We need our own bolter miner for the group's coal roadways: one machine that cuts the whole face, loads the coal out behind, bolts roof and ribs, and carries two robot arms that spray the sealing coat. Today the crews cut, pull back, bolt and spray in turn, and the face stands idle for most of the shift. Our machine works will build ten a year for our own mines. The fitters mend them underground, so whatever wears has to come off with ordinary tackle.

The roads are 5.1 m wide and about 4.5 m high. Cut the full width in one pass, and 150 mm below the floor where it heaves. The cutter must back out with 100 mm free at each rib. Bolt rows are 0.8 m apart, and that much has to be cut with the machine standing still, so that bolting carries on. Bolts are our R25 self-drilling ones, 1.65 m long. Hold the fresh roof with at least 350 kN. Each arm carries 15 kg of gun and hoses and covers the roof and the upper half of the ribs. The coal must drop up to 40° to either side behind. The floor is soft: 97 t all up, at most 0.3 MPa under the machine, and 15 m/min up a 10° slope. Supply is 1,140 V with 638 kW installed, and dust water is at 40 bar. The seams are gassy, so switchgear housings go to IEC 60079-1.

Build cost should stay under €3 million. We have lathes, borers, gear cutting with hardening, press brakes, plate cutting, welding and an electronics bench. Outside we can call on iron and steel foundries, forges, rubber and plastics moulders, tube benders, and the usual hydraulics and mining-electrics houses.

The designer's answer:

**Cutting while the frame stands still**

Bolting must go on during the cut, so the frame that carries the drills cannot move. That rules out pushing the cutter in with the tracks. I put the boom on a slide that runs 1,000 mm along two guide rods, which covers a 0.8 m row. A small cutting head on a swinging boom would also cut from a standing frame, but it has to sweep the face strip by strip. A drum right across the road cuts the width at once and needs only sumping in and shearing down.

The drum is 941 mm across the pick tips. The boom pivots 4,700 mm behind it and 1,600 mm above it, a radius of 4,965 mm. At 41° up the tips reach 2,150 + 4,965 sin 22.2° + 470 = 4,496 mm. At 3.5° down they are 204 mm under the floor. That undercut is only usable with the slide at least 450 mm out, because the loading apron follows over just the last 550 mm of the stroke and the head has to move clear of it first.

Two 200 mm cylinders lift the boom, each pushing 660 kN at 210 bar. Their shortest lever is 865 mm, at the bottom, so they give 2 × 660 × 0.865 = 1,142 kNm. I estimate boom and head at 20 t. Even with all of that at the drum axis and the boom level, the need is 196 × 4.965 = 973 kNm. Pulling down, the rod side gives about 150 kN at the drum, plus the head's own weight.

The sump cylinder pushes 422 kN. Slide, boom and drum hang ahead of the rear bosses, so a shock on the drum loads the front bushes hardest. My estimate is 1.16 MN on one boss. Its two phosphor bronze bushes bear on 2 × 116 × 220 mm, so that is 23 MPa. Bronze slides at up to about 25 if grease arrives, too close for an estimate, so the load must be worked out in full. The gap between the two bushes is therefore a grease chamber with its own line. With the slide drawn back, the same load bends the 220 mm rod to about 600 MPa; its core yields at about 500, so the rods must grow to 270 mm. The slide's cheeks leave only 280 mm for rod, bosses and stands, so slide and frame must be widened too.

**A gearbox thin enough to hide in the cut**

The drum needs supports, and picks cannot cut where a support stands. I use two webs only 140 mm thick, with toothed combs on their noses to break the coal left in front of them. A fixed breaker does the same in the middle.

Two 170 kW motors lie across the head. Each gives 1,097 Nm at 1,480 rpm. The reduction is 90/25 × 76/24 × 75/15 = 57, so the drum turns at 26 rpm with 2 × 1,097 × 57 = 125 kNm before losses. At the picks that is 266 kN. If all of it pushed straight back, the sump cylinder would have 156 kN left to press the picks in and beat friction.

Putting the whole reduction in the web fails. The last wheel has a pitch radius of 228 mm, and 62.5 kNm on it means 274 kN on a 76 mm face. With the final 5:1 moved into planetary stages inside the drums, the web pinion carries 55 kN. Each web drives two sun gears, one for the centre drum and one for the outer. Shared by cutting width, the outer one takes about 60% of the torque: 68 kN on each of its three meshes, which puts about 1,450 MPa on the flanks. Case-hardened steel endures about 1,500, which leaves next to nothing for shocks, so that stage needs wider or larger gears. The spur gears are case-hardened 16MnCr5 and the ring gears 42CrMo4, all cut in our own shop. Dowels hold the covers' bearing seats in line, and shims and faced collars set the taper bearings of countershaft and sun shaft.

To back out, each drum end draws in 200 mm on a sleeve in bronze bands, pushed by a cylinder inside the drum. The tips then go from 5.15 m overall to 4.75 m.

**Soft floor**

Each track bears on 3,420 × 570 mm. At 97 t that is 952 kN / 3.90 m² = 0.24 MPa; 450 mm shoes would give 0.31. A 10° slope needs 165 kN plus about 94 kN of rolling drag. The drives give 80 kNm each on a 337 mm sprocket radius, 475 kN together, or run at up to 20 m/min with less pull. Climbing at 15 m/min takes 259 kN × 0.25 m/s = 65 kW of their 118 kW.

**Roof, bolts and spray**

Two canopy posts push 218 kN each. They lean 13°, so 425 kN acts upward. Four roof rigs and two rib rigs do the bolting. The front pair shifts sideways and reaches out to the rib; the rear pair faces inward and bolts to just over half a metre from the middle. The front row alone would leave the roof unbolted within 1.2 m of the middle. Two carousels hold six bolts each.

The arms could use electric joints, but in gas every motor would need its own flameproof case. Oil is already on board, so cylinders inside the links move shoulder, elbow and wrist. I take an arm beyond the shoulder as 120 kg centred 1 m out. With 15 kg at 2.57 m, the shoulder needs 1.18 + 0.38 = 1.56 kNm. Its cylinder gives 41.2 kN × 78 mm = 3.2 kNm at its worst angle. The elbow gives at least 2.8 kNm and the wrist 0.98 kNm, both for smaller loads. A vane actuator of 350 Nm yaws the lance, where the 15 kg at 0.75 m need 110 Nm, and a small motor rolls it. The slewing axis leans 35°, so it sees at most 1.56 × sin 35° = 0.9 kNm against 2.5.

**Ten a year for €3 million**

At this number I avoid tooling. Nearly everything structural is S355 plate, cut, welded and bored, and most plates serve both sides of the machine; only four need left-hand twins. One size of side cylinder moves wings, drill tables and rib guards. The exception is the motor hood, a hollow hipped shape with twelve sloping faces. It is sand-cast in ductile iron, and one pattern serves both sides. Pivot pins are 42CrMo4, and the track sprockets and idler wheels are 450 HB wear plate. Motors, track drives, cylinders, valves, pick blocks, chains and the dust scrubber are bought, and the electrical ones must come with approval for gassy mines.

The switchgear sits in a welded box with 47 mm flange and cover, both faced, the flange after welding, and left bare. The joint is 75 mm wide, with 26 mm from its inner edge to the nearest screw hole. Motor cables and water hoses to the head run under a screwed hood on the boom; the hoses to each drill table run in a steel drag chain.

**Building and mending**

Frames are welded first, then tracks, conveyor and apron go in, and the slide is lowered over the conveyor with its rods. The gearcases, built and shimmed on the bench, and the drums are fitted to the boom, which is then pinned to the slide. Drills, arms, service bays and canopy follow, and hoses last. Underground, the picks pull out of their blocks, held only by spring sleeves. The centre drum's outer half shells unbolt, which opens the way to the hub bolts.

**Check against the brief**

- Width 5.1 m: met, 5.15 m. Height about 4.5 m: met at 4,496 mm, with nothing in hand. Undercut 150 mm: met in depth, 204 mm with the slide run out. One shear leaves only about 0.44 m of floor at 150 mm, so each row takes two, with the slide at 600 and 1,000 mm; a whole row is to be tested.
- Cutter clearance 100 mm: met, about 170 mm a side.
- 0.8 m standing still: met, 1.0 m.
- R25 × 1.65 m bolts: chucks and carousels suit them in the roof; missed in the ribs, where a level bolt is about 0.26 m too long to start from the rib rig. There it must go in as two coupled 825 mm lengths, still to be tried and agreed with the mines. Bolting during the cut is to be tested.
- Roof 350 kN: the posts give 425 kN; the canopy itself is to be load-tested.
- Arms, 15 kg: met on torque. On the ribs the lance gets down to 1.8 m above the floor, below half height. Cover across the middle of the roof is to be tested.
- Discharge 40°: met, 45°.
- 97 t: I estimate 93 t without oil, water, resin and the steel that the changes here add; to be weighed. Pressure 0.3 MPa: met on average while tramming, 0.24, but the peak isn't shown: it reaches 0.3 with the centre of gravity 130 mm off the tracks' middle, so the balance must be worked out over the slide's stroke, and the tracks lengthened if it fails; missed with the canopy at full push, (952 + 425) kN / 3.90 m² = 0.35, and under the rear jacks' feet, 422 kN / 0.147 m² = 2.9. The canopy needs its own floor pads under the posts, sized for 250 bar: 425 × 250 / 210 = 506 kN, and 506 kN / 0.3 MPa = 1.69 m² in all; the jacks need wider skids and a pressure limit, sized from the load they lift. Slope and speed: met on force and power, to be tested on wet floor.
- 1,140 V, 638 kW: met, 340 + 132 + 144 + 22. Water at 40 bar: the booster is rated for it, but its 10 kW drive isn't in the model and must run on oil to stay within 638 kW; losses up to the nozzles are to be worked out.
- IEC 60079-1: to be tested. The box's flat back reaches about 320 MPa at 0.7 MPa inside, so it is the first thing to prove. The 1.5-fold test pressure makes that 480 MPa, past yield, so the back must be 50 mm thick, not 30: 173 MPa.
- Service with ordinary tackle: to be tried. €3 million: not costed; quotes are to be gathered before release.

The weak spots are mostly room. The shelters stand fixed at 4.2 m and the bolts in the left carousel reach 4,465 mm, so this machine cannot work in lower roads. The mines must say how low theirs get. With that rig tilted fully inward they reach about 4,500 mm and touch the roof, so its tilt has to be limited while the carousel is full. The rib guards leave about 60 mm a side. An arm stretched out sideways reaches past the rib line, so the arms must be folded or slewed toward the face before the machine enters. The controller must lock the tracks until the arms' sensors show it. The portal that takes the sump push is at an estimated 273 MPa and needs strain gauges on the first machine. At 250 bar that is 325 MPa, yield being 335: its section modulus must grow by half.

None of these changes is in the model that follows yet; it is not to be released without them.

design.py (build123d, millimetres) builds the pieces and their assembly, and ends with product, the parts list, where each made piece names the folder of its shop programs. Part 1 of 7:

FILE: design.py
"""Bolter miner with a telescopic drum and two spray arms. x runs to the right, y from the drum toward the tail, z up from the floor."""
from contextlib import contextmanager
from functools import cache
from math import acos, atan2, cos, degrees, dist, hypot, pi, radians, sin, sqrt, tan
from typing import NamedTuple

from build123d import *


O, X, Y, Z = Vector(0, 0, 0), Vector(1, 0, 0), Vector(0, 1, 0), Vector(0, 0, 1)
SIDES = {"right": 1, "left": -1}


def polar(r, angle, centre=(0, 0)):
    return centre[0] + r * cos(radians(angle)), centre[1] + r * sin(radians(angle))


def turned_by(point, angle, centre=(0, 0)):
    return polar(hypot(*point), degrees(atan2(point[1], point[0])) + angle, centre)


def circle_of(r, count, start=0, centre=(0, 0)):
    return [polar(r, start + 360 * k / count, centre) for k in range(count)]


def grid(xs, ys):
    return [(x, y) for x in xs for y in ys]


def both(*values):
    return sorted({s * v for v in values for s in (-1, 1)})


def rect(x0, x1, y0, y1, r=0):
    return [(x0, y0, r), (x1, y0, r), (x1, y1, r), (x0, y1, r)]


def twin(half):
    """An outline and its mirror image in the Y axis."""
    return [*half, *((-p[0], *p[1:]) for p in half[::-1] if p[0])]


class Ram(NamedTuple):
    """A hydraulic cylinder: with a pin it has an eye at each end, without one it is screwed on. A prop has a plain, cross-drilled rod end."""
    bore: float
    rod: float
    stroke: float
    closed: float
    pin: float = 0
    eyes: tuple = ()
    prop: bool = False
    d = property(lambda ram: round(1.2 * ram.bore + 2))
    neck = property(lambda ram: 0.85 * ram.pin + 3 * bool(ram.pin))
    floor = property(lambda ram: ram.neck + 0.15 * ram.bore + 30 * (not ram.pin))
    roof = property(lambda ram: (ram.floor + ram.stroke + ram.closed - ram.neck - 10) / 2)
    ports = property(lambda ram: (ram.floor + 12, ram.roof - 12))
    thread = property(lambda ram: 24 if ram.rod > 50 else 16)
    low_push = property(lambda ram: ram.push * LOW_BAR / RATED_BAR)
    push = property(lambda ram: round(pi * ram.bore ** 2 / 4 * RATED_BAR / 10, -2))


# Fits and standard parts
# Bolts are grade 10.9 and socket screws 12.9, all set in thread-locking compound; faces that carry torque by friction stay bare.
# Pins of 42CrMo4 are turned from quenched and tempered bar. Gearcase faces are closed with flange sealant.
PLAY, TIGHT, BUSH_TIGHT, BACKLASH = 0.08, 0.05, 0.09, 0.4
CLOSURE = 0.08  # a thin bush is bored larger by what it closes when it is pressed in
LUG_PLAY = 0.2  # lugs of the large frames are bored loose, then welded in line on a mandrel
RATED_BAR, PEAK_BAR, LOW_BAR = 210, 250, 80  # masts, roof pads and rib guards are fed through reducing valves
PITCH = {4: 0.7, 6: 1, 8: 1.25, 10: 1.5, 12: 1.75, 16: 2, 20: 2.5, 24: 3}
HEX_HEAD = {8: (13, 5.3), 10: (16, 6.4), 12: (18, 7.5), 16: (24, 10), 20: (30, 12.5), 24: (36, 15)}  # ISO 4017: flats, height
CAP_HEAD = {4: (7, 3), 6: (10, 5), 8: (13, 6), 10: (16, 8), 12: (18, 10), 16: (24, 14), 20: (30, 17)}  # ISO 4762: head, key
CIRCLIP = {20: (19, 1.2), 25: (23.9, 1.2), 50: (47, 2), 65: (62, 2.5), 80: (76.5, 2.5)}  # DIN 471: groove, thickness
SUNK_HEAD = 22.4  # ISO 10642 M10
PIN_HEAD = 21  # how far a heavy pin stands out for its keeper plate
DOWEL = (20, 50)  # ISO 2338 m6, in reamed holes
GREASE_PORT, GREASE_THREAD, GREASE_WAY = 10, 32, 8.5  # the grease lines' unions are left off

# Main frame and crawlers
CLEARANCE, HEAVY = 310, 50  # under the belly; thickness of the main plates
FRAME_X, FRAME_FRONT, FRAME_JOINT, FRAME_REAR = 820, 2550, 4925, 7300
BELLY_Z, DECK_Z, DECK_X, DECK_FRONT = CLEARANCE + HEAVY, 1000, 2250, 2100
BUMPER_Y, JACK_AT, JACK = 7700, (800, 7525), Ram(160, 125, 530, 840)
JACK_BOLTS = circle_of(130, 4, 45)
TRACK_X, TRACK_W, TRACK_PITCH, TRACK_TEETH, TRACK_RUN = 1163, 570, 190, 11, 18
TRACK_R = TRACK_PITCH / 2 / sin(pi / TRACK_TEETH)
IDLER = (2950, 425)
AXLE_D, FORK_HALF, PLAIN_BUSH_L = 100, 150, 49  # each idler runs on four bushes, with a gap for grease in the middle
SPROCKET = (IDLER[0] + TRACK_RUN * TRACK_PITCH, IDLER[1])
DRIVE_EDGE = 240  # the drive plate's top and rear edge, where two feet tie it to the frame
DRIVE_BOLTS, SPROCKET_BOLTS = [polar(185, a) for a in (*range(0, 181, 20), *range(240, 301, 20))], circle_of(226, 2 * TRACK_TEETH)
# Track take-up, measured back from the idler: four jack screws push the idler's yoke, and four bolts in slots lock it
YOKE_TAIL, YOKE_BOLTS, TAKE_UP, BLOCK_AT, FRAME_ROOM = 1100, grid((680, 980), both(130)), 100, 1230, 302

# Sump slide and boom
ROD_X, ROD_Z, ROD_D, ROD_Y = 625, 620, 220, (4000, 6750)
SLIDE_BUSH_D, SLIDE_BOSS_D = 235, 258
SLIDE_BUSH_L, SLIDE_BOSS_L = 118, 240  # two bushes to a boss: the gap between them takes the grease round the rod
BUSH_KEEPER, ROD_KEEPERS, STAND_BOLTS = ROD_D / 2 + 37, grid(both(40), both(ROD_D / 2 + 22)), both(35, 105)
CHEEK_X, SLIDE_BOSS_Y, SLIDE_TOP = (435, 765), (5080, 6400), 1480
GREASE_Z = 1050  # where the bushes' grease lines pass the windows in cheek and diaphragms
TOWER_Y = (4400, 5050)  # where the slide's cheek rises to the boom's pivot
SUMP, SUMP_PIN = Ram(160, 110, 1000, 1500, 80, (121.4, 120)), (7150, 1680)
# With the slide drawn back the drum rises to a roof of 4.5 m, against which the canopy is set. It undercuts the floor by 200 mm at the end of
# the shear, when the slide has carried the head off the apron.
PIVOT, PIVOT_D, BOOM_RANGE, CANOPY_SET = (4700, 2150), 140, [-3.5, 41], 345
SHEAR, SHEAR_FOOT, SHEAR_HEAD = Ram(200, 125, 770, 1120, 100, (278, 148)), (3750, 540), (3780, 1715)
PIVOT_HALF = CHEEK_X[1] + HEAVY - ROD_X
LUG_NOSE, LUG_KNEE, LUG_RISE = 3670, (4000, 1830), 42
BOOM_X, BOOM_NOSE, BOOM_SLOPE, BOOM_L = 450, (1300, 1190), 11, 3050
BOOM_TAIL = polar(BOOM_L, BOOM_SLOPE, BOOM_NOSE)
BOOM_CHIN, BOOM_HEEL = (BOOM_NOSE[0], 730), (BOOM_TAIL[0], 1330)
HOOD_Y, HOOD_RAIL_X, HOOD_RAIL_Y, HOOD_RAIL_H = (70, 2310), 140, 400, 75
HOOD_X, HOOD_FLARE = 180, 2.2  # half the width of the deck at its front edge, and the angle by which the two wings spread toward the rear
HOOD_WING = [(-10, HOOD_RAIL_H + 8.7), (60, 122), (245, 122, 70), (268, 3)]
HOOD_BOLTS, CABLE_NOTCH = grid(both(HOOD_RAIL_X), range(450, 2300, 300)), 250
BOOM_WEBS, BOOM_WEB_Z, PORTAL_TOP = range(670, 2921, 750), (-380, -40), 1900

# Cutter head; angles about the drum run from the front up over the top
DRUM_Z, DRUM_D, SHELL_T = 550, 620, 30
WEB_X, WEB_ROOM, CHEEK_T = 1000, 80, 30
WEB_R, WEB_SWEEP, BAND_T, BROW_Y = 325, 28, 20, (380, 420)  # the web's nose, and the slope on which it runs up into the head's brow
WEB_HALF = WEB_ROOM / 2 + CHEEK_T
HEAD_X, HEAD_TOP, HEAD_REAR = 1130, 1020, 1250
CENTRE_DRUM, SIDE_DRUM, FINGER_END, FINGER = (110, 922), (1078, 2120), 2250, (28, 66)  # a finger's first angle and its arc
SLEEVE_D, SLEEVE, BRIGHT_END = 540, (1710, 2550), 2295
EXTEND = Ram(80, 56, 200, 630)
GUIDE_BANDS, BAND_SCREWS, BAND_SINK = (1760, 2040), range(30, 360, 60), 4
SPLIT_ANGLE, SPLIT_BOLTS = 113, (180, 350, 520, 690)
BREAKER_W, BREAKER_D, BREAKER_ARC = 200, 690, (-41, 93)
BREAKER_SCREWS = grid(both(75, 155), (390, 455, 505))
BAR_X, BAR_Y = (270, 1190), 445
RECESS_Y, RECESS_Z = 670, 780  # back and floor of the two recesses behind the centre drum
# Motor hood, from the head's roof up: height, x from and to, half its depth
MOTOR_HOOD = [(0, 465, 1120, 325), (135, 474, 1111, 316), (172, 560, 1100, 215), (212, 750, 1080, 125)]
MOTOR_HOOD_Y, MOTOR_HOOD_T, MOTOR_HOOD_SCREWS = 872, 12, grid(range(530, 1060, 130), both(348))
PICK_LEAN, PICK_SEAT, PICK_GAUGE = 51, (44, 98), 80  # from the radius; the shoulder on the holder; shoulder to tip
# Lacing: x, angle and outward skew of each holder. Side and end drums have two starts.
CENTRE_LACING = [(158, 18, 0), (165, 52, -50), (160, 232, -50), (215, 188, 0), (270, -23, 0), (345, 153, 0), (435, -50, 0), (455, 132, 0), (435, 88, 0), (510, 223, 0),
                 (566, 69, 0), (635, 258, 0), (702, 37, 0), (770, 203, 0), (830, -6, 0), (862, -33, 25), (862, 147, 25)]
SIDE_LACING = [(1142, 95, -22), (1135, 66, 0), (1252, 54, 0), (1376, 37, 0), (1505, 19, 0), (1627, 3, 0), (1755, -17, 0), (1885, -46, 0), (1975, -66, 0), (2060, -88, 0),
               (2105, 66, 0), (2192, 43, 10), (2204, 82, 0)]
END_LACING = [(2372, 14, 0), (2468, -3, 20), (2504, -29, 30), (2484, -56, 20), (2514, -83, 30), (2516, 42, 35), (2516, 70, 35)]

# Cutter gearing, 90/25 x 76/24 x 75/15 = 57
FIRST_M, MOTOR_TEETH, FIRST_TEETH = 4, 25, 90
WEB_M, PINION_TEETH, IDLER_TEETH, WHEEL_TEETH = 6, 24, 68, 76
WEB_FACE = WEB_ROOM - 4  # 55 kN at the motor's rating: about 1200 MPa on the case-hardened flanks
FIRST_AT, MOTOR_AT = -WEB_HALF - 51, -WEB_HALF - 2 * HEAVY - CHEEK_T
STAR_M, SUN_TEETH, PLANET_TEETH, RING_TEETH = 5, 15, 30, 75
STAR_FACE, SUN_SHIFT = 120, 0.45  # planets and ring take the opposite profile shift; the sun's lead correction is left off
SUN_TIP, RING_BORE = STAR_M * (SUN_TEETH + 2 + 2 * SUN_SHIFT), 360
TRAIN_ANGLE = 14
IDLER_R = WEB_M * (WHEEL_TEETH + IDLER_TEETH) / 2
COUNTER_R = IDLER_R + WEB_M * (IDLER_TEETH + PINION_TEETH) / 2
MOTOR_R = COUNTER_R + FIRST_M * (FIRST_TEETH + MOTOR_TEETH) / 2
WEB_IDLER, COUNTER, MOTOR = (polar(r, TRAIN_ANGLE) for r in (IDLER_R, COUNTER_R, MOTOR_R))
PLANET_R = STAR_M * (SUN_TEETH + PLANET_TEETH) / 2
PLANETS, POSTS, HUB_BOLTS = circle_of(PLANET_R, 3), circle_of(116, 3, 60), circle_of(227.5, 16)
PIN_SEAT = 50.15  # the planets' pins are pressed into the carrier's base; cheek and cap leave them room
HUB_BEARING, SUN_BEARING, COUNTER_BEARING = (300, 420, 76), (90, 160, 32.5), (75, 130, 27.25)
COUNTER_D, COUNTER_FLOOR = 85, 5  # the first wheel's seat; metal behind each cup
PINION_HALF = WEB_HALF - COUNTER_FLOOR - COUNTER_BEARING[2]
# Carrier, from the web's face: a flange screwed to the cheek, and three posts that are one with base and cap and meet on fit bolts
CARRIER_FLANGE, SEAL_W, CARRIER_R = 40, 20, 203
CARRIER_SCREWS, CARRIER_FIXTURE = circle_of(CARRIER_R, 16, 11.25), circle_of(CARRIER_R, 8)
HUB_AT = CARRIER_FLANGE + SEAL_W
STAR_FLOOR, STAR_ROOM, SUN_ROOM, PLANET_ROOM = HUB_AT + 77, STAR_FACE + 8, 136, 160
STAR_ROOF, CAP_POST = STAR_FLOOR + STAR_ROOM, 40
STAR_SPLIT, HUB_L = STAR_ROOF - CAP_POST, STAR_ROOF + 77 - HUB_AT
FIT_THREAD, FIT_PITCH, FIT_SHANK, FIT_L = 30, 3.5, 32, 200  # DIN 609
FIT_SEAT, FIT_DEPTH, FIT_TAPPED = FIT_SHANK + 0.1, 38, 89
SUN_AT, SUN_END = WEB_HALF + STAR_FLOOR + 2, WEB_HALF + STAR_ROOF - 3
HUB_END = WEB_HALF + HUB_AT + HUB_L
SPLINE_M, SPLINE_TEETH, SPLINE_PLAY = 3, 36, 0.2
COUNTER_KEY, MOTOR_KEY, PINION_BORE = (22, 14, 70), (18, 11, 70), 65.03
CHEEK_SCREWS = [*(polar(292, a) for a in range(80, 300, 21)), (330, 385), (380, -205), (700, 420), (720, -110), (1000, 420), (1000, -30)]
CASE_SCREWS = [(525, 385), (500, 40), (640, -45), (680, 440), (1170, 120), (1170, 330)]
CASE_DOWELS, CHEEK_DOWEL = [(600, 420), (1080, -20)], (1100, 380)  # hold the covers' bearing seats in line; the idler pin is the outer cheek's second dowel
# Taper bearings are set to 0.05 mm of float: the countershaft's by a pack of shims, the sun's by its two collars, which are faced to the measured stack.
SHIM = (105, 130, 1)
MOTOR_BOLTS = circle_of(265, 4, 45)
GEARCASE_BOLTS = grid((760, 1090), (0, 100, 260, 390))
OIL_WAYS, OIL_EXITS, PIPE_HOLE, UNION_NIPPLES = grid([100], both(90)), grid([540], both(90)), (1090, 180), grid([66], both(20))  # to the extension cylinder
UNION_SCREWS = grid([101], both(50))
OIL_PLUGS = [(300, -215), (660, -150)]  # drain; fill and level
OIL_PORT = (650, -5)  # through the inner cheek: the first stage shares the web's oil
WEB_CREST, CREST_R = (470 - WEB_R / cos(radians(WEB_SWEEP))) / tan(radians(WEB_SWEEP)), 200
WEB_OUTLINE = [(1200, 470), (WEB_CREST, 470, CREST_R), (-WEB_R, WEB_R * tan(radians(45 - WEB_SWEEP / 2)), WEB_R - 1), (-WEB_R, -WEB_R, WEB_R - 1), (200, -WEB_R, WEB_R - 1), (1200, -60)]
CASE_OUTLINE = [(1200, 470), (520, 470), (470, 330, 60), (470, 0, 60), (560, -75, 60), (1140, -75), (1200, -60)]

# Apron and conveyor
TROUGH_X, TROUGH_T, TROUGH_TRAVEL = 380, 30, 550
CHAIN_LINE = [(1200, 140), (2350, 535), (7740, 1235), (10300, 1235)]  # midway between the two runs
CHAIN_R, CHAIN_PITCH, CHAIN_TEETH, CHAIN_PIN = 85, 65, 8, 30
RISE = [degrees(atan2(b[1] - a[1], b[0] - a[0])) for a, b in zip(CHAIN_LINE, CHAIN_LINE[1:])]
PAN_L = (dist(*CHAIN_LINE[1:3]) - 20) / 2
LIP, DECK_SLOPE, SPINNER_AT, SPINNER_R = (620, 45), 20, (760, 810), 440
SPINNER_BOLTS, GEARBOX_BOLTS = circle_of(85, 5, 36), circle_of(190, 4, 45)
APRON_PIVOT, APRON_RAM, APRON_FOOT, APRON_HEAD, APRON_RAM_X = (2350, 740), Ram(100, 56, 100, 580, 50, (78, 78)), (2400, 430), (1800, 300), 520
SHIELD_Y, SHIELD_TOP, SHIELD_X, WING_X = 750, 1335, (1255, 1750, 2045), 2540
WING_RAM, WING_GUIDES, WING_RAM_AT = Ram(63, 35, 465, 795), [(1060, 480), (1060, 1100)], (1060, 790)
CORNER = ((1230, 1650), (900, 1920))
SWING_Y, TONGUE_Z, TAIL_TONGUE_Z, SWING_Z = 8300, (700, 988), (753, 933.5), 868
NECK_PIN, NECK_X, NECK_FRONT, NECK_RANGE = CHAIN_LINE[2], TROUGH_X + TROUGH_T + 3, 7300, [-1, 8]  # the neck lifts the tail's end by 360 mm
LUG_REACH = (APRON_HEAD[0] - LIP[0]) * sin(radians(DECK_SLOPE)) + (LIP[1] - APRON_HEAD[1]) * cos(radians(DECK_SLOPE)) - 40
NECK_RAM_X, NECK_FOOT, NECK_HEAD = 200, (6580, 780), (NECK_FRONT - LUG_REACH, 780)
SIDE_BOARD, SIDE_BOARD_BOLTS = (7890, 9000, 1345, 1525), grid((7925, 7985, 8045), [1435])
SWING_RAM, SWING_FOOT, SWING_HEAD = Ram(100, 56, 390, 640, 50, (230, 128)), (260, -830), (260, 0)
TAIL_BOLTS, CHAIN_TAKE_UP, TAKE_UP_BOLTS, TAKE_UP_EDGE = circle_of(150, 4, 45), 70, grid(both(130), both(210)), -245  # jack screws push the drives back along slots
TAIL_NOTCH = 545  # half the gap in the rear wall, in which the tail swings
TAIL_SQUARE = 75  # the tail shaft is quenched and tempered bar, and its sprocket is shrunk on
TAIL_GROUND = TAIL_SQUARE - 0.2
TROUGH_CHEEK_T = 25  # thinner than the apron's spine, which gives the hinge its end play
SWIVEL, CHAIN_RUNS = 65, [CHAIN_LINE[3][1] + v for v in both(CHAIN_R)]  # the chain bends over the neck's and the tail's pivots only
DRAG_Y, DRAG_Z, DRAG_W, LOST_MOTION = 5150, 420, 50, SUMP.stroke - TROUGH_TRAVEL  # a bar on the trough between two on the sump slide

# Canopy and duct; heights on a post are measured along it from the deck
POST_X, GUIDE_X, POST_Y, POST_LEAN = 610, 770, 2213, 13
POST, POST_RANGE = Ram(115, 85, 1245, 1475, 50, (89.4,), prop=True), [-750, 450]
POST_PIN, SOCKET_AT, SOCKET_PIN, HEADER_PIN, HEADER_TOP = -175, 2022, 2090, 2955, 3080
EXTENSION_AT, POST_VALVE = SOCKET_PIN + 115, 970 - POST_PIN
BEAM_X, BEAM_TOP, CAP_X, CAP_Y = (550, 810), 4060, 1305, (1440, 1760)
CAP_L, CAP_HALF, CAP_H, CAP_TAPER, CAP_DROOP = CAP_X - 45 - BEAM_X[0], 205, 75, 6.5, 3  # half its depth and its height at the root; both lessen outward by these angles
MOUTH_Y, MOUTH_Z, MOUTH_X = (1400, 2495), (3416, 3985), 500  # the fabric sleeve over the gap between mouth and duct is left off
MOUTH_BOLTS = grid(both(230), range(1470, 2500, 320))
DUCT_PIN, DUCT_Z, DUCT_PLAY, DUCT_BAR = (2620, 3930), (3400, 3990), 2.5, 60
DUCT_PLAN = [(275, 2560), (430, 2870), (465, 3630), (600, 5700), (335, 6280)]
FAN_Z, FAN_BOLTS = 3695, circle_of(340, 4, 45)
GANTRY_X, GANTRY_Y, GANTRY_BAR_Z = 745, 7360, 3290
GANTRY_W, GANTRY_BEAMS, LAMP_X = 120, (2895, 2725, 2410), 440
GANTRY_FRONT, LAMP_Z = GANTRY_Y - GANTRY_W, GANTRY_BEAMS[0] + GANTRY_W / 2 + 125
GRILLE_AT, GRILLE_SLOPE = (6450, 3361), 15.3
STAY_X, STAY_FOOT = 621, (7190, 2020)

# Drill groups; a rig's own plan has the mast at its origin and the spindle on +X
TABLE_X, TABLE_Y, TABLE_Z = (860, 2000), (2280, 2880), 1470
SHIFT_RODS, SHIFT_STANDS, SHIFT, SHIFT_AT = [(2380, 1230), (2780, 1230)], (860, 2220), WING_RAM, (2530, 1230)
COLUMN_X, COLUMN_Y, COLUMN_TOP = (860, 1200), 2300, 2660
FRONT_RIG, REAR_RIG, RIB_PIVOT, RIB_DROP = (1390, 2596), (1640, 4060), (1480, 4660, 2940), 830
# Each roof rig stands on a gimbal of two rotary actuators; side tilt counts outward and pitch forward. The rear rigs face inward, and set their bolts from
# 540 mm off the middle of a 4.5 m roof, leaning over it; the front rigs set theirs from 1200 mm out to the rib
GIMBAL_Z, RIG_Z, ROCKER_X, CRADLE_Y = 180, 145, (-220, 270), 175
RIG_TILTS = {"front": ([-8, 12], [-3, 6]), "rear": ([-18, 8], [-3, 5])}
FLANGE_BOLTS, ACTUATOR_BOLTS = circle_of(84, 4, 45), grid(both(160), both(80))
MAST_RAISED = {"right": 0, "left": 170}
MAST_FOOT, MAST_TOP, SPINDLE_X, FEED_X, FEED_RODS = 110, 1860, 215, 90, grid([105], both(72))
MAST_BACK, CHUCK_D = 120, 70  # at full feed the chuck stands 20 mm above the mast head
LIFT, LIFT_AT, FEED_STROKE, CARRIAGE_Z = Ram(63, 45, 900, 1200), (0, -125), 1360, 420
DRILL_BOLTS, MAST_HOLES = circle_of(72, 4, 45, (SPINDLE_X, 0)), grid(both(24), range(1240, 1700, 100))
STEADY, STEADY_AT, STEADY_Z, STEADY_OUT = LIFT, (-125, 0), 710, 170
CAROUSEL_AT, CAROUSEL_Z, INDEX_Z, ROOF_BOLTS = (300, -340), 785, 525, circle_of(140, 6, 12)
MAGAZINE_POST, REAR_RIG_Z, BOLT_MAGNETS = (85, -150), DECK_Z + 600, circle_of(113, 6, 12)
LOADER_AT, LOADER_R, LOADER_RANGE = (191.5, -157.5), 159.5, [-17.8, 81.5]  # swings a bolt from the carousel over the spindle
MAGAZINE_VALVES = grid((150, 230, 310), [-250])
SCREEN_Y, SHELTER_POST, SHELTER_Y, SHELTER_Z = 3000, (1130, 3250), (2900, 3720), 4180
GUARD_X, GUARD_Z, GUARD_RAM, GUARD_OUT = 2450, 2410, WING_RAM, {"right": 0, "left": 220}
CONSOLE_X, METHANE_AT, MANIFOLD_AT, RIG_VALVES = GUARD_X - 155, (1160, 3550), (1070, 2400), (-130, 0)
PLATFORM_Z, LADDER_X, LADDER_Y, RUNGS = GUARD_Z + 56, (1785, 2185), 3430, range(1250, 2300, 245)  # the console is 1050 mm above the platform
HANDRAIL = (400, 1000, 40)  # width, height and width of its bars
TABLE_SCREWS = [*grid((1400, 1520), [TABLE_Y[0] + 35]), *((MANIFOLD_AT[0] + x, MANIFOLD_AT[1]) for x in both(35))]

# Spray arms; each link's plan has its own pivot at the origin and the next on +X
ARM_Y, BRACKET_X, SHELF_Z, SHELF_KNEE, ARM_TILT, SLEW_AT = 1600, (975, 1115), 2385, 1206, 35, 167
BRACKET_Z = (2170, 2260)
SLEW_BOLTS, SLEW_PORT, TURRET_BOLTS, SENSOR_SCREWS = circle_of(100, 4, 45), 85, grid(both(70), both(82)), grid((60, 84), [0])
TURRET_Z, SHOULDER_Z, UPPER_L, FORE_L, YAW_X, ROLL_X = 150, 267, 1045, 655, 125, 82
ARM_POSE = {"right": (4.5, -105, 29), "left": (4.5, -110, 42)}  # shoulder, elbow and wrist, each from the link before
ARM_PIN = 50
LINK_T, WIDE, NARROW, WRIST_W = 12, 51, 38, 25  # half the room between the cheeks
ARM_RAM, ARM_FOOT, ARM_HEAD = Ram(50, 30, 185, 410, 25, (101, 75)), (477, -36), (70, -70)
ELBOW_FOOT, ELBOW_HEAD = (550, -32), (113, -14)
WRIST_RAM, WRIST_FOOT, WRIST_HEAD = Ram(32, 20, 125, 295, 25, (75, 49)), (322, 18), (-48, -84)
UPPER_CHEEK = [(-55, -48, 45), (100, -45), (170, -78, 60), (700, -68), (UPPER_L + 52, -40, 40), (UPPER_L + 52, 52, 45), (820, 98, 100), (340, 106), (-55, 84, 60)]
FORE_CHEEK = [(-48, -46, 40), (150, -52, 35), (200, -20, 30), (480, -56, 100), (FORE_L + 44, -44, 42), (FORE_L + 44, 44, 42), (290, 138, 200), (75, 158, 50), (-48, 50, 40)]
VALVE_AT, VALVE_SLOPE, VALVE_SCREWS = (45, 84), 3, grid((20, 250), [0])
YOKE_SCREWS = circle_of(12, 4)
YAW_BOLTS, ROLL_BOLTS, LANCE_BOLTS = grid([0], both(37)), grid([0], both(50)), grid(both(27), [0])

# Service bays on the rear decks
BAY_X, BAY_Y, BAY_TOP = (1130, 2230), (5060, 7250), 2220
WALL_Y, DOOR_BOLTS, BAY_BOLTS = (BAY_Y[0] + HEAVY / 2, BAY_Y[1] - HEAVY / 2), (1200, 1610, 2020), (1250, 2110)
INLET_AT, STOP_AT = (2120, 2100), (2100, 1900)
BANK_BOLTS, REAR_BANK, DECK_BANK, WATER_AT = grid(both(95), [0]), (1300, 7020), (1400, 3560), (1980, 7020)
TRACK_HOSE, TRACK_HOSE_Y, SLIDE_VALVES, GREASE_AT = (1600, 6930), 5750, (600, 5800), (-600, 6350)
TANK_X, TANK_Y, TANK_TOP, TANK_T = (1130, 1600), (5140, 6440), 1800, 12
FILTERS, FILTER_BOLTS, BREATHER_AT = [("Pressure filter", (1250, 6310)), ("Tank filter", (1330, 5700)), ("Tank filter", (1475, 6310)), ("Oil cooler", (1260, 5330))], circle_of(97, 4, 45), (1450, 5300)
PUMP_AXIS, MOTOR_FEET, PUMP_BOLTS = (1920, 6300, 1315), grid(both(265), (-640, -200)), circle_of(195, 4, 45)
RESIN_TANKS, RESIN_D, RESIN_H, RESIN_BOLTS = grid((1280, 1570, 1860), [7460]), 273, 900, grid([0], both(165))

# Flameproof enclosure; its plan is the back wall, seen from the cover
BOX_AT, BOX_W, BOX_H, BOX_D, BOX_T = (1475, 5950, DECK_Z), 1560, 1000, 500, 30
FACED_T = 47  # flange and cover are faced from heavy plate and left bare: an IEC 60079-1 flanged joint, gap 0.5 at most, Ra 6.3
COVER_BOLTS = [*grid(range(-720, 721, 240), (60, 940)), *grid(both(720), (280, 500, 720))]
OUTLETS, SUPPLY_AT, SIGNALS = grid(range(-630, 631, 180), [130]), (-680, 780), grid([700], range(620, 921, 60))
# Switchgear: width, height, depth and where it stands
CONTACTOR = (150, 200, 160), [(x, 420) for x, y in OUTLETS]
BREAKER = (240, 240, 180), [(-440, 780)]
SUPPLY = (260, 180, 130), [(-80, 780)]
CONTROLLER = (160, 100, 80), [(210, 780)]
SAFETY = (50, 100, 110), [(600, 780)]
SWITCHGEAR = {"Vacuum contactor": CONTACTOR, "Main breaker": BREAKER, "Power supply": SUPPLY, "Controller": CONTROLLER, "Safety relay": SAFETY}
PANEL_SCREWS = [(x, y + v) for size, places in SWITCHGEAR.values() for x, y in places for v in both(size[1] / 2 + 12)]
BOARD, BOARD_AT, BOARD_HOLES = (130, 80, 1.6), (440, 780), grid(both(59), both(34))
COIL_PLUGS, COMMAND_PLUG, SUPPLY_PLUG, STOP_PLUG = grid(range(-42, 43, 12), [-32]), (-12, 32), (-44, 32), (44, 32)
PANEL_Z, EARTH_STUD = 35, (-702, 540)

# Lanes of hoses and cables along the decks
INNER_LANE, CHAIN_LANE, RESIN_LANE, MAIN_LANE = 916, 951, 980, 1050
HOSE, BLUE_HOSE, PIPE, WIRE = "black rubber", "#24449c rubber", "steel", "red plastic"


# Materials and finishes
S355 = "structural steel S355"
WEAR = "wear steel 450 HB"
IRON = "ductile iron"
CRMO = "alloy steel 42CrMo4"
CASE = "case-hardening steel 16MnCr5"
SHAFT = "hardened shaft steel"
BRONZE = "phosphor bronze"
INOX = "stainless steel 304"
BELTING = "rubber CR"
LAMINATE = "FR4"
WHITE_LOOK = "white paint"
BLUE_LOOK = "#1f6fc0 paint"
BLACK_LOOK = "#151618 paint"
DARK_LOOK = "#35363a paint"
GREY_LOOK = "#6d6a6c paint"
STEEL_LOOK = "steel"
CHROME_LOOK = "chrome"
BRONZE_LOOK = "bronze"
BRASS_LOOK = "brass"
ZINC_LOOK = "zinc steel"
RED_LOOK = "#b3201c paint"
RUBBER_LOOK = "black rubber"
PICK_LOOK = "#57534f paint"
INOX_LOOK = "stainless steel"
YELLOW_LOOK = "yellow paint"
GREEN_LOOK = "green plastic"


# ---------------------------------------------------------------- Sketches and features that pieces share

FOOT = (Align.CENTER, Align.CENTER, Align.MIN)


def outline(corners, *windows, on=Plane.XY):
    """A sketch through corners (x, y) or (x, y, radius), less its windows."""
    if sum(a[0] * b[1] - a[1] * b[0] for a, b in zip(corners, [*corners[1:], corners[0]])) < 0:
        corners = corners[::-1]
    with BuildSketch(on) as sketch:
        Polygon(*[p[:2] for p in corners], align=None)
        for r in {p[2] for p in corners if len(p) > 2 and p[2]}:
            fillet([v for v in sketch.vertices() if any(p[2:] == (r,) and hypot(v.X - p[0], v.Y - p[1]) < 1e-4 for p in corners)], r)
        for window in windows:
            add(outline(window), mode=Mode.SUBTRACT)
    return sketch.sketch


def plate(t, corners, *windows):
    extrude(outline(corners, *windows), t, dir=(0, 0, 1))


def disc(d, t, z=0, at=(0, 0), mode=Mode.ADD):
    with Locations((*at, z)):
        Cylinder(d / 2, t, align=FOOT, mode=mode)


def block(x0, x1, y0, y1, z0, z1, r=0, mode=Mode.ADD):
    extrude(outline(rect(x0, x1, y0, y1, r), on=Plane.XY.offset(z0)), z1 - z0, dir=(0, 0, 1), mode=mode)


def peg(d, at, way, length, mode=Mode.ADD):
    with Locations(Plane(at, z_dir=way)):
        Cylinder(d / 2, length, align=FOOT, mode=mode)


def spun(*profile, mode=Mode.ADD):
    """Revolves (diameter, z) corners about Z."""
    revolve(outline([(p[0] / 2, *p[1:]) for p in profile], on=Plane.XZ), Axis.Z, mode=mode)


def sleeve(bore, d, length, lead=1):
    """A ring with a lead-in at each edge."""
    spun((bore + 2 * lead, 0), (d - 2 * lead, 0), (d, lead), (d, length - lead), (d - 2 * lead, length), (bore + 2 * lead, length), (bore, length - lead), (bore, lead))


def tube(d, wall, length, z=0, mode=Mode.ADD):
    spun((d - 2 * wall, z), (d, z), (d, z + length), (d - 2 * wall, z + length), mode=mode)


def box_section(w, h, wall, length):
    plate(length, rect(-w / 2, w / 2, -h / 2, h / 2, 2 * wall), rect(wall - w / 2, w / 2 - wall, wall - h / 2, h / 2 - wall, wall))


def holes(d, places):
    with Locations(*places):
        Hole(d / 2)


def fixture_holes(*places):
    holes(6.6, places)  # for the screws that hold a plate on the mill


def tapped(d, depth, way, places, pitch=0):
    """Blind threads, drilled three pitches deeper."""
    pitch = pitch or PITCH[d]
    core, deep = (d - pitch) / 2, depth + 3 * pitch
    for at in places:
        frame = Plane(at, z_dir=way)
        half = outline([(0, 0), (d / 2, 0), (d / 2, depth), (core, depth), (core, deep), (0, deep + 0.6 * core)], on=Plane(at, x_dir=frame.x_dir, z_dir=-frame.y_dir))
        revolve(half, Axis(at, way), mode=Mode.SUBTRACT)


def bent(t, r, path, y0, y1):
    """Sheet along a middle line of (x, z) corners, bent to the inner radius r, from y0 to y1."""
    def beside(k, side):
        a, b, c = (Vector(*path[min(max(i, 0), len(path) - 1)][:2]) for i in (k - 1, k, k + 1))
        u, v = ((q - p if q != p else c - a).normalized() for p, q in ((a, b), (b, c)))
        at = b + Vector(-u.Y - v.Y, u.X + v.X) * (side * t / 2 / (1 + u.dot(v)))
        inner = path[k][2] if len(path[k]) > 2 else r
        return at.X, at.Y, (inner + t * (u.cross(v).Z * side < 0)) * (0 < k < len(path) - 1)

    ends = range(len(path))
    extrude(outline([*(beside(k, -1) for k in ends), *(beside(k, 1) for k in ends[::-1])], on=Plane.XZ.offset(-y0)), y1 - y0, dir=(0, 1, 0))


def rolled(d, t, y0, y1, start=0.1, arc=359.8, mode=Mode.ADD):
    """Plate rolled about Y; angles run from X toward Z."""
    radial = Plane((0, 0, 0), x_dir=(cos(radians(start)), 0, sin(radians(start))), z_dir=(-sin(radians(start)), 0, cos(radians(start))))
    revolve(outline(rect(d / 2 - t, d / 2, y0, y1), on=radial), Axis((0, 0, 0), (0, -1, 0)), arc, mode=mode)


def radial(angle):
    """The way out from the axis of a rolled plate."""
    return Vector(cos(radians(angle)), 0, sin(radians(angle)))


def gear(module, teeth, inner=False, play=BACKLASH, shift=0):
    """Involute teeth of 20 degrees, one on +X, with the root that the hob leaves; inner gives the room inside a ring gear."""
    r, lean, nose = module * teeth / 2, radians(20), 0.2 * module
    base, deep = r * cos(lean), (1.25 - shift) * module - nose
    thick = (pi / 2 + 2 * shift * tan(lean)) * module + (play if inner else -play)
    land = (pi * module - thick) / 2 - deep * tan(lean) - nose / cos(lean)

    def flank(q):
        roll = acos(min(base / q, 1))
        return q, degrees(thick / 2 / r + tan(lean) - lean - tan(roll) + roll)

    def root(angle):
        a = radians(angle)
        x, y = deep / tan(a) + nose * cos(a), r - deep - nose * sin(a)
        return hypot(x, y), 180 / teeth - degrees(atan2(x, y) - (deep / tan(a) - land) / r)

    low, tip = (r + (shift - 0.8) * module, r + (shift + 1.25) * module) if inner else (root(20)[0], r + (shift + 1) * module)
    points = [root(a) for a in (90, 52, 34, 25) if not inner] + [flank(low + (tip - low) * f) for f in (0, 0.12, 0.35, 0.65, 1)]
    (foot, wide), (_, narrow) = points[0], points[-1]
    with BuildLine() as tooth:
        for side in (-1, 1):
            for k in range(0, len(points) - 1, 2):
                ThreePointArc(*[polar(q, side * a) for q, a in points[k:k + 3]])
        ThreePointArc(polar(tip, -narrow), (tip, 0), polar(tip, narrow))
        ThreePointArc(polar(foot, wide), polar(foot, 180 / teeth), polar(foot, 360 / teeth - wide))
    return Face(Wire([edge.rotate(Axis.Z, 360 * k / teeth) for k in range(teeth) for edge in tooth.edges()]))


def teeth(module, count, width, z=0, inner=False, shift=0):
    extrude(gear(module, count, inner, shift=shift).moved(Pos(Z=z)), width, dir=(0, 0, 1), mode=Mode.SUBTRACT if inner else Mode.ADD)


def keyed_bore(d, key):
    """A bore with a DIN 6885 keyway toward +X; key is (width, height, length)."""
    holes(d, [(0, 0)])
    block(0, d / 2 + 0.4 * key[1], -key[0] / 2, key[0] / 2, -1, 300, mode=Mode.SUBTRACT)


def key_seat(d, key, z):
    """The floor of the seat for a key in a shaft along Z, facing +X."""
    with BuildSketch(Plane((d / 2 - 0.62 * key[1], 0, z), x_dir=(0, 0, 1), z_dir=(1, 0, 0))) as seat:
        SlotOverall(key[2], key[0])
    return seat.sketch


def parallel_key(key):
    with BuildSketch() as plan:
        SlotOverall(key[2] - 0.1, key[0])
    extrude(plan.sketch, key[1])


def hexagon(flats, height, z=0, mode=Mode.ADD):
    extrude(outline(circle_of(flats / sqrt(3), 6), on=Plane.XY.offset(z)), height, dir=(0, 0, 1), mode=mode)


def hex_bolt(d, length):
    disc(d, length, -length)
    hexagon(*HEX_HEAD[d])


def cap_screw(d, length):
    head, key = CAP_HEAD[d]
    spun((0, -length), (d, -length), (d, 0), (head, 0), (head, d), (0, d))
    hexagon(key, d, 0.45 * d, Mode.SUBTRACT)


def outer_ring(bore, d, width):
    """The cup of a tapered roller bearing, its back on z = 0."""
    spun((d - 0.4 * (d - bore), 0), (d, 0), (d, 0.8 * width), (d - 0.15 * (d - bore), 0.8 * width))


def inner_ring(bore, d, width):
    """The cone with its rollers, its back at z = width."""
    race = lambda z: d - (0.4 - 0.25 * z / (0.8 * width)) * (d - bore) - 0.1
    back = bore + 0.4 * (d - bore)
    spun((bore, 0.05 * width), (race(0.05 * width), 0.05 * width), (race(0.8 * width), 0.8 * width), (back, 0.9 * width), (back, width), (bore, width))


def headed_pin(d, grip):
    """A pivot pin, f7, with its head below z = 0 and a DIN 471 groove beyond the grip."""
    groove, t = CIRCLIP[d]
    shank, head, end = d - PLAY, 1.3 * d + 4, grip + t + 0.15 * d + 3
    spun((0, -0.2 * d - 4), (head - 2, -0.2 * d - 4), (head, -0.2 * d - 3), (head, 0), (shank, 0), (shank, grip + 0.3), (groove, grip + 0.3), (groove, grip + t + 0.4),
         (shank, grip + t + 0.4), (shank, end - 1), (shank - 2, end), (0, end))


def circlip(d):
    groove, t = CIRCLIP[d]
    tube(1.15 * d + 3, (1.15 * d + 3 - groove) / 2, t)
    block(-0.08 * d, 0.08 * d, -d, 0, 0, t, mode=Mode.SUBTRACT)


def kept_pin(d, grip):
    """A heavy pin, f7, with a groove above z = 0 for its keeper plate."""
    shank = d - PLAY
    spun((0, PIN_HEAD), (shank - 4, PIN_HEAD), (shank, PIN_HEAD - 2), (shank, 10.5), (d - 20, 10.5), (d - 20, -0.5), (shank, -0.5), (shank, 3 - grip), (shank - 4, -grip), (0, -grip))


def grease_way(d, outlet):
    """From a port in a heavy pin's head along its axis, and out toward +X between two bushes"""
    disc(GREASE_PORT, GREASE_THREAD, PIN_HEAD - GREASE_THREAD, mode=Mode.SUBTRACT)
    peg(GREASE_WAY, Z * PIN_HEAD, -Z, PIN_HEAD + outlet + GREASE_WAY, Mode.SUBTRACT)
    peg(GREASE_WAY, Z * -outlet, X, d, Mode.SUBTRACT)


def keeper_screws(d, centre, angle=90):
    """Where the two screws of a pin's keeper plate stand."""
    return [turned_by((d / 2 + 26, y), angle, centre) for y in both(40)]


def flanged_bush(bore, d, length, flange):
    spun((bore + 2, 0), (d + 0.2 * bore, 0), (d + 0.2 * bore, flange), (d + BUSH_TIGHT, flange), (d + BUSH_TIGHT, length - 1), (d - 1, length), (bore + 1, length), (bore, length - 0.5), (bore, 1))


def eye(pin, width, z, neck, way=Y):
    peg(1.6 * pin + 4, Z * z - way * (width / 2), way, width)
    block(-0.55 * pin, 0.55 * pin, -min(width, 1.1 * pin) / 2, min(width, 1.1 * pin) / 2, *sorted((z, z + neck)))
    peg(pin, Z * z - way * width, way, 2 * width, Mode.SUBTRACT)


def barrel(ram):
    """A cylinder's barrel along Z from its base pin or base face, with its two ports toward +X."""
    neck, d, floor, roof, top = ram.neck, ram.d, ram.floor, ram.roof, ram.closed - ram.neck - 10
    spun((0, neck), (d - 4, neck), (d, neck + 2), (d, top - 2), (d - 4, top), (ram.rod + 0.1, top), (ram.rod + 0.1, roof), (ram.bore, roof), (ram.bore, floor), (0, floor))
    for z in ram.ports:
        peg(16 + 0.1 * ram.bore, (ram.bore / 2 + 1, 0, z), X, (d - ram.bore) / 2 + 5)
    if ram.pin:
        eye(ram.pin, ram.eyes[0], 0, neck + 1, X if ram.prop else Y)
    else:
        tapped(12, 26, Z, [(0, y, 0) for y in both(0.35 * ram.bore)])


def piston_rod(ram):
    """Piston and rod, drawn in."""
    floor, crown, top = ram.floor, ram.roof - ram.stroke, ram.closed - ram.neck
    spun((0, floor), (ram.bore - 0.1, floor), (ram.bore - 0.1, crown), (ram.rod, crown), (ram.rod, top), (0, top))
    if ram.prop:
        disc(ram.rod, ram.neck + 110, top)
        peg(ram.pin, (0, -ram.rod, ram.closed), Y, 2 * ram.rod, Mode.SUBTRACT)
    elif ram.pin:
        eye(ram.pin, ram.eyes[1], ram.closed, -ram.neck - 1)
    else:
        tapped(ram.thread, 1.75 * ram.thread, -Z, [(0, 0, top)])


def round_links(count, wire, pitch):
    """Round link chain along Z; the first link bears at z = 0, the last at count x pitch."""
    for k in range(count):
        across = Plane((0, 0, (k + 0.5) * pitch), x_dir=(0, 0, 1), z_dir=(1, 0, 0) if k % 2 else (0, 1, 0))
        with BuildSketch(across) as link:
            SlotOverall(pitch + 2 * wire, 3.4 * wire)
            SlotOverall(pitch - 0.2 * wire, 1.4 * wire, mode=Mode.SUBTRACT)
        blank = extrude(link.sketch, wire / 2, both=True, mode=Mode.PRIVATE).solid()
        add(blank.chamfer(0.28 * wire, None, [e for e in blank.edges() if abs((e.center() - across.origin).dot(across.z_dir)) > 0.4 * wire]))


# ---------------------------------------------------------------- Pieces

@cache
def make_belly_plate():
    with BuildPart() as piece:
        plate(HEAVY, rect(-FRAME_X, FRAME_X, 0, FRAME_JOINT - FRAME_FRONT))
        holes(25, grid(both(*(ROD_X + x for x in STAND_BOLTS)), (ROD_Y[0] + HEAVY / 2 - FRAME_FRONT, ROD_Y[1] - HEAVY / 2 - FRAME_JOINT)))
    return piece.part


@cache
def make_frame_side_front():
    with BuildPart() as front:
        plate(HEAVY, [(FRAME_FRONT - 250, CLEARANCE), (FRAME_JOINT, CLEARANCE), (FRAME_JOINT, DECK_Z - HEAVY), (DECK_FRONT + 50, DECK_Z - HEAVY), (DECK_FRONT + 50, 700)])
    return front.part


@cache
def make_frame_side_rear():
    with BuildPart() as rear:
        y, z = SPROCKET
        plate(HEAVY, rect(FRAME_JOINT, FRAME_REAR, CLEARANCE, DECK_Z - HEAVY), rect(y - 225, y + 225, z - 38, z + 225, 38))  # a driver reaches the track drive's bolts
    return rear.part


@cache
def make_front_deck():
    with BuildPart() as deck:
        plate(HEAVY, [(FRAME_X, DECK_FRONT), (DECK_X, DECK_FRONT, 150), (DECK_X, FRAME_JOINT), (FRAME_X, FRAME_JOINT)])
        holes(12, [turned_by(p, 0, DECK_BANK) for p in BANK_BOLTS])
    return deck.part


@cache
def make_rear_deck():
    with BuildPart() as deck:
        plate(HEAVY, [(FRAME_X, FRAME_JOINT), (DECK_X, FRAME_JOINT), (DECK_X, FRAME_REAR + HEAVY), (1850, BUMPER_Y + HEAVY), (TAIL_NOTCH, BUMPER_Y + HEAVY), (480, FRAME_REAR), (FRAME_X, FRAME_REAR)])
        holes(330, [JACK_AT])
        holes(80, [TRACK_HOSE])
        holes(24, [turned_by(p, 0, PUMP_AXIS) for p in MOTOR_FEET])
        holes(12, [turned_by(p, 0, at) for p, at in [*grid(BANK_BOLTS, (REAR_BANK, WATER_AT)), *grid(RESIN_BOLTS, RESIN_TANKS)]])
    return deck.part


@cache
def make_deck_rib():
    with BuildPart() as rib:
        plate(HEAVY, [(FRAME_X + HEAVY, 880), (1500, 880, 40), (1560, 600), (DECK_X - HEAVY, 600), (DECK_X - HEAVY, DECK_Z - HEAVY), (FRAME_X + HEAVY, DECK_Z - HEAVY)])
    return rib.part


@cache
def make_sponson_plate():
    with BuildPart() as piece:
        plate(HEAVY, twin([(1100, 400), (1245, 560), (1245, DECK_Z - HEAVY)]))
    return piece.part


@cache
def make_rear_wall():
    with BuildPart() as wall:
        plate(HEAVY, twin([(1850, CLEARANCE), (1850, DECK_Z - HEAVY), (TAIL_NOTCH, DECK_Z - HEAVY), (TAIL_NOTCH, 600, 40)]))
    return wall.part


@cache
def make_bumper_floor():
    with BuildPart() as floor:
        plate(HEAVY, rect(-1850, 1850, FRAME_REAR + HEAVY, BUMPER_Y))
        for x in both(JACK_AT[0]):
            holes(140, [(x, JACK_AT[1])])
            holes(24, [(x + u, JACK_AT[1] + v) for u, v in JACK_BOLTS])
    return floor.part


@cache
def make_jack_barrel():
    with BuildPart() as piece:
        barrel(JACK)
        spun((JACK.d - 2, JACK.closed - 125), (310, JACK.closed - 125), (310, JACK.closed - 90), (JACK.d - 2, JACK.closed - 90))
        tube(JACK.d + 30, (JACK.d + 30 - 138) / 2, 100, JACK.closed - 90, Mode.SUBTRACT)
        holes(26, JACK_BOLTS)
    return piece.part


@cache
def make_jack_rod():
    with BuildPart() as rod:
        piston_rod(JACK)
    return rod.part


@cache
def make_jack_skid():
    with BuildPart() as skid:
        plate(40, rect(-220, 220, -170, 170, 60))
        holes(25, [(0, 0)])
    return skid.part


@cache
def make_track_tie():
    with BuildPart() as tie:
        box_section(400, 400, 20, TRACK_X + 100 - FRAME_ROOM - FRAME_X - HEAVY)
    return tie.part


@cache
def make_track_plate():
    with BuildPart() as piece:
        y, z = IDLER
        slots = [rect(y + u - TAKE_UP - 20, y + u + 20, z + v - 32, z + v + 32, 20) for u, v in YOKE_BOLTS]
        plate(HEAVY, rect(y + 450, SPROCKET[0] - 450, 185, 665), rect(y + BLOCK_AT + 70, y + BLOCK_AT + 420, z - 130, z + 130, 60), *slots)
        holes(90, [(TRACK_HOSE_Y, IDLER[1])])
    return piece.part


@cache
def make_track_rail():
    with BuildPart() as rail:
        block(-200, 200, -25, 25, 0, TRACK_RUN * TRACK_PITCH - 900)
    return rail.part


@cache
def make_idler_fork():
    with BuildPart() as fork:
        plate(HEAVY, [(YOKE_TAIL, -239), (YOKE_TAIL, 239), (330, 239), (-150, 150, 120), (-150, -150, 120), (330, -239)])
        holes(AXLE_D, [(0, 0)])
        holes(16, keeper_screws(AXLE_D, (0, 0), 0))
        holes(20, YOKE_BOLTS)
    return fork.part


@cache
def make_yoke_washer():
    with BuildPart() as washer:
        plate(30, rect(-50, 50, -55, 55, 10))
        holes(22, [(0, 0)])
    return washer.part


@cache
def make_tension_block():
    with BuildPart() as block:
        plate(HEAVY, rect(150 - FRAME_ROOM, 150, -100, 100))
        holes(24, grid(both(120), [0]))
    return block.part


@cache
def make_drive_plate():
    with BuildPart() as piece:
        plate(HEAVY, [(-450, -DRIVE_EDGE), (DRIVE_EDGE, -DRIVE_EDGE, 150), (DRIVE_EDGE, DRIVE_EDGE, 150), (-450, DRIVE_EDGE)])
        holes(300, [(0, 0)])
        holes(25, DRIVE_BOLTS)
    return piece.part

@cache
def make_idler_wheel():
    with BuildPart() as wheel:
        disc(2 * TRACK_R - 56.1, HEAVY)
        holes(180.2, [(0, 0)])
    return wheel.part


@cache
def make_idler_hub():
    with BuildPart() as hub:
        sleeve(120, 180, 190)
    return hub.part


def idler_axle_blank():
    with BuildPart() as blank:
        kept_pin(AXLE_D, 2 * FORK_HALF - 2)
    return blank.part


@cache
def make_idler_axle():
    with BuildPart() as axle:
        add(idler_axle_blank())
        grease_way(AXLE_D, FORK_HALF)
    return axle.part


@cache
def make_keeper_plate():
    with BuildPart() as piece:
        plate(10, rect(-35.5, 25, -65, 65, 4))
        holes(17.5, grid([0], both(40)))
    return piece.part


@cache
def make_track_sprocket():
    with BuildPart() as sprocket:
        gap = [(TRACK_R + 15, -85), (TRACK_R - 28.05, -28, 25), (TRACK_R - 28.05, 28, 25), (TRACK_R + 15, 85)]
        plate(HEAVY, [(*turned_by(p[:2], 360 * k / TRACK_TEETH), *p[2:]) for k in range(TRACK_TEETH) for p in gap])
        holes(400, [(0, 0)])
        holes(25, SPROCKET_BOLTS)
    return sprocket.part


@cache
def make_track_drive_case():
    with BuildPart() as case:
        spun((0, -85), (220, -85), (220, 0), (299.9, 0), (299.9, 50), (430, 50), (430, 110), (260, 110), (260, 340), (0, 340))
        tapped(24, 40, Z, [(*p, 50) for p in DRIVE_BOLTS])
    return case.part


@cache
def make_track_drive_hub():
    with BuildPart() as hub:
        spun((260.2, 110.5), (430, 110.5), (430, 135), (500, 135), (500, 175), (399.9, 175), (399.9, 400), (360, 420), (0, 420), (0, 340.5), (260.2, 340.5))
        tapped(24, 30.5, -Z, [(*p, 175) for p in SPROCKET_BOLTS])
    return hub.part


@cache
def make_track_chain():
    with BuildPart() as chain:
        run = TRACK_RUN * TRACK_PITCH
        bend = lambda k, start, x: polar(TRACK_R, start + 360 * k / TRACK_TEETH, (x, 0))
        pins = [*((k * TRACK_PITCH, -TRACK_R) for k in range(TRACK_RUN)), *(bend(k, -90, run) for k in range(6)),
                *((run - (k + 0.5) * TRACK_PITCH, TRACK_R) for k in range(TRACK_RUN)), *(bend(k + 0.5, 90, 0) for k in range(5))]
        ground = TRACK_R - IDLER[1]
        shoe = [(4, -40), (4, -65), (30, -65), (38, ground), (62, ground), (70, -65), (120, -65), (128, ground), (152, ground), (160, -65), (186, -65), (186, -40)]
        shoes = [outline([turned_by(p, degrees(atan2(b[1] - a[1], b[0] - a[0])), a) for p in shoe]).face() for a, b in zip(pins, [*pins[1:], pins[0]])]
        extrude(shoes, TRACK_W / 2, both=True)
        with BuildSketch(Plane.XY.offset(75), Plane.XY.offset(-145)):
            with Locations((run / 2, 0)):
                SlotCenterToCenter(run, 2 * TRACK_R + 90)
                SlotCenterToCenter(run, 2 * TRACK_R - 94, mode=Mode.SUBTRACT)
        extrude(amount=70)
        with Locations(*pins):
            Cylinder(28, 160)
    return chain.part


@cache
def make_rod_stand():
    with BuildPart() as stand:
        plate(HEAVY, twin([(138, BELLY_Z - ROD_Z), (138, 170, 100)]))
        holes(ROD_D + 0.1, [(0, 0)])
        holes(16, ROD_KEEPERS)
        tapped(24, 36, Y, [(x, BELLY_Z - ROD_Z, HEAVY / 2) for x in STAND_BOLTS])
    return stand.part


@cache
def make_guide_rod():
    with BuildPart() as piece:
        disc(ROD_D, ROD_Y[1] - ROD_Y[0])  # induction-hardened on a tempered 42CrMo4 core
    return piece.part


@cache
def make_slide_cheek():
    with BuildPart() as cheek:
        crown = PIVOT[1] + 170
        plate(HEAVY, [(3620, 400, 80), (6680, 400), (6680, SLIDE_TOP), (TOWER_Y[1], SLIDE_TOP, 50), (4850, crown, 140), (4550, crown, 140), (TOWER_Y[0], 1150, 100), (3620, 680, 80)],
              rect(5600, 6150, 900, 1250, 120))
        for d, at in ((PIVOT_D, PIVOT), (SHEAR.pin, SHEAR_FOOT)):
            holes(d + LUG_PLAY, [at])
            holes(16, keeper_screws(d, at, 0))
    return cheek.part


@cache
def make_slide_top():
    with BuildPart() as top:
        plate(HEAVY, rect(-CHEEK_X[1] - 30, CHEEK_X[1] + 30, 5100, 6660))
        holes(12, [*twin([SLIDE_VALVES]), GREASE_AT])
    return top.part


@cache
def make_slide_diaphragm():
    with BuildPart() as diaphragm:
        plate(25, rect(-140, 140, -200, SLIDE_TOP - ROD_Z - 30), rect(-70, 70, GREASE_Z - ROD_Z - 100, GREASE_Z - ROD_Z + 100, 60))  # a hand reaches the grease port
        holes(SLIDE_BOSS_D + 0.2, [(0, 0)])
        holes(16, grid(both(40), both(BUSH_KEEPER)))
    return diaphragm.part


@cache
def make_slide_boss():
    with BuildPart() as boss:
        sleeve(SLIDE_BUSH_D, SLIDE_BOSS_D, SLIDE_BOSS_L)
        peg(GREASE_PORT, Z * (SLIDE_BOSS_L / 2), -Y, SLIDE_BOSS_D, Mode.SUBTRACT)
    return boss.part


@cache
def make_slide_bush():
    with BuildPart() as bush:
        sleeve(ROD_D + 0.3, SLIDE_BUSH_D + BUSH_TIGHT, SLIDE_BUSH_L)
    return bush.part


@cache
def make_heavy_lug():
    with BuildPart() as lug:
        plate(HEAVY, twin([(74, -150), (68, -60), (68, SUMP.neck - 1, 15)]))  # the square nose keeps the sump cylinder from dropping while its rod is unpinned
        holes(SUMP.pin + LUG_PLAY, [(0, 0)])
    return lug.part


@cache
def make_sump_cylinder_barrel():
    with BuildPart() as piece:
        barrel(SUMP)
    return piece.part


@cache
def make_sump_cylinder_rod():
    with BuildPart() as rod:
        piston_rod(SUMP)
    return rod.part


@cache
def make_portal():
    with BuildPart() as portal:
        plate(HEAVY, twin([(0, 1590), (540, 1590, 160), (540, DECK_Z), (1000, DECK_Z), (880, PORTAL_TOP)])[1:])
    return portal.part


@cache
def make_portal_cap():
    with BuildPart() as cap:
        plate(40, rect(-900, 900, -170, 220))
    return cap.part


@cache
def make_boom_side():
    with BuildPart() as side:
        top = LUG_KNEE[1] - 20  # behind the hood the side rises to back the lug's nose
        plate(HEAVY, [BOOM_NOSE, (BOOM_NOSE[0], 600), (1800, 810), (BOOM_HEEL[0], BOOM_HEEL[1] - 20), (BOOM_TAIL[0], top), (LUG_NOSE + 30, top, 100), (*polar(2200, BOOM_SLOPE, BOOM_NOSE), 300)])
    return side.part


@cache
def make_boom_top():
    with BuildPart() as piece:
        plate(40, twin([(CABLE_NOTCH, 380, 60), (CABLE_NOTCH, 0), (BOOM_X, 0), (BOOM_X, BOOM_L - 60)]))
    return piece.part


@cache
def make_boom_bottom():
    with BuildPart() as bottom:
        plate(HEAVY, rect(-BOOM_X, BOOM_X, 12, dist(BOOM_CHIN, BOOM_HEEL) - 60))
    return bottom.part


@cache
def make_boom_diaphragm():
    with BuildPart() as diaphragm:
        plate(HEAVY, rect(-BOOM_X, BOOM_X, *BOOM_WEB_Z), rect(-120, 120, -290, -130, 60))
    return diaphragm.part


@cache
def make_boom_face():
    with BuildPart() as face:
        plate(HEAVY, twin([(HEAD_X, 490), (HEAD_X, HEAD_TOP + 30), (660, HEAD_TOP + 30, 80), (505, BOOM_NOSE[1]), (CABLE_NOTCH, BOOM_NOSE[1]), (CABLE_NOTCH, HEAD_TOP, 40)]))
        holes(25, [(s * x, z + DRUM_Z) for s in (-1, 1) for x, z in (*GEARCASE_BOLTS, PIPE_HOLE)])
    return face.part


@cache
def make_gusset():
    with BuildPart() as gusset:
        plate(40, [(0, 0), (540, 0), (540, 30), (30, 430), (0, 430)])
    return gusset.part
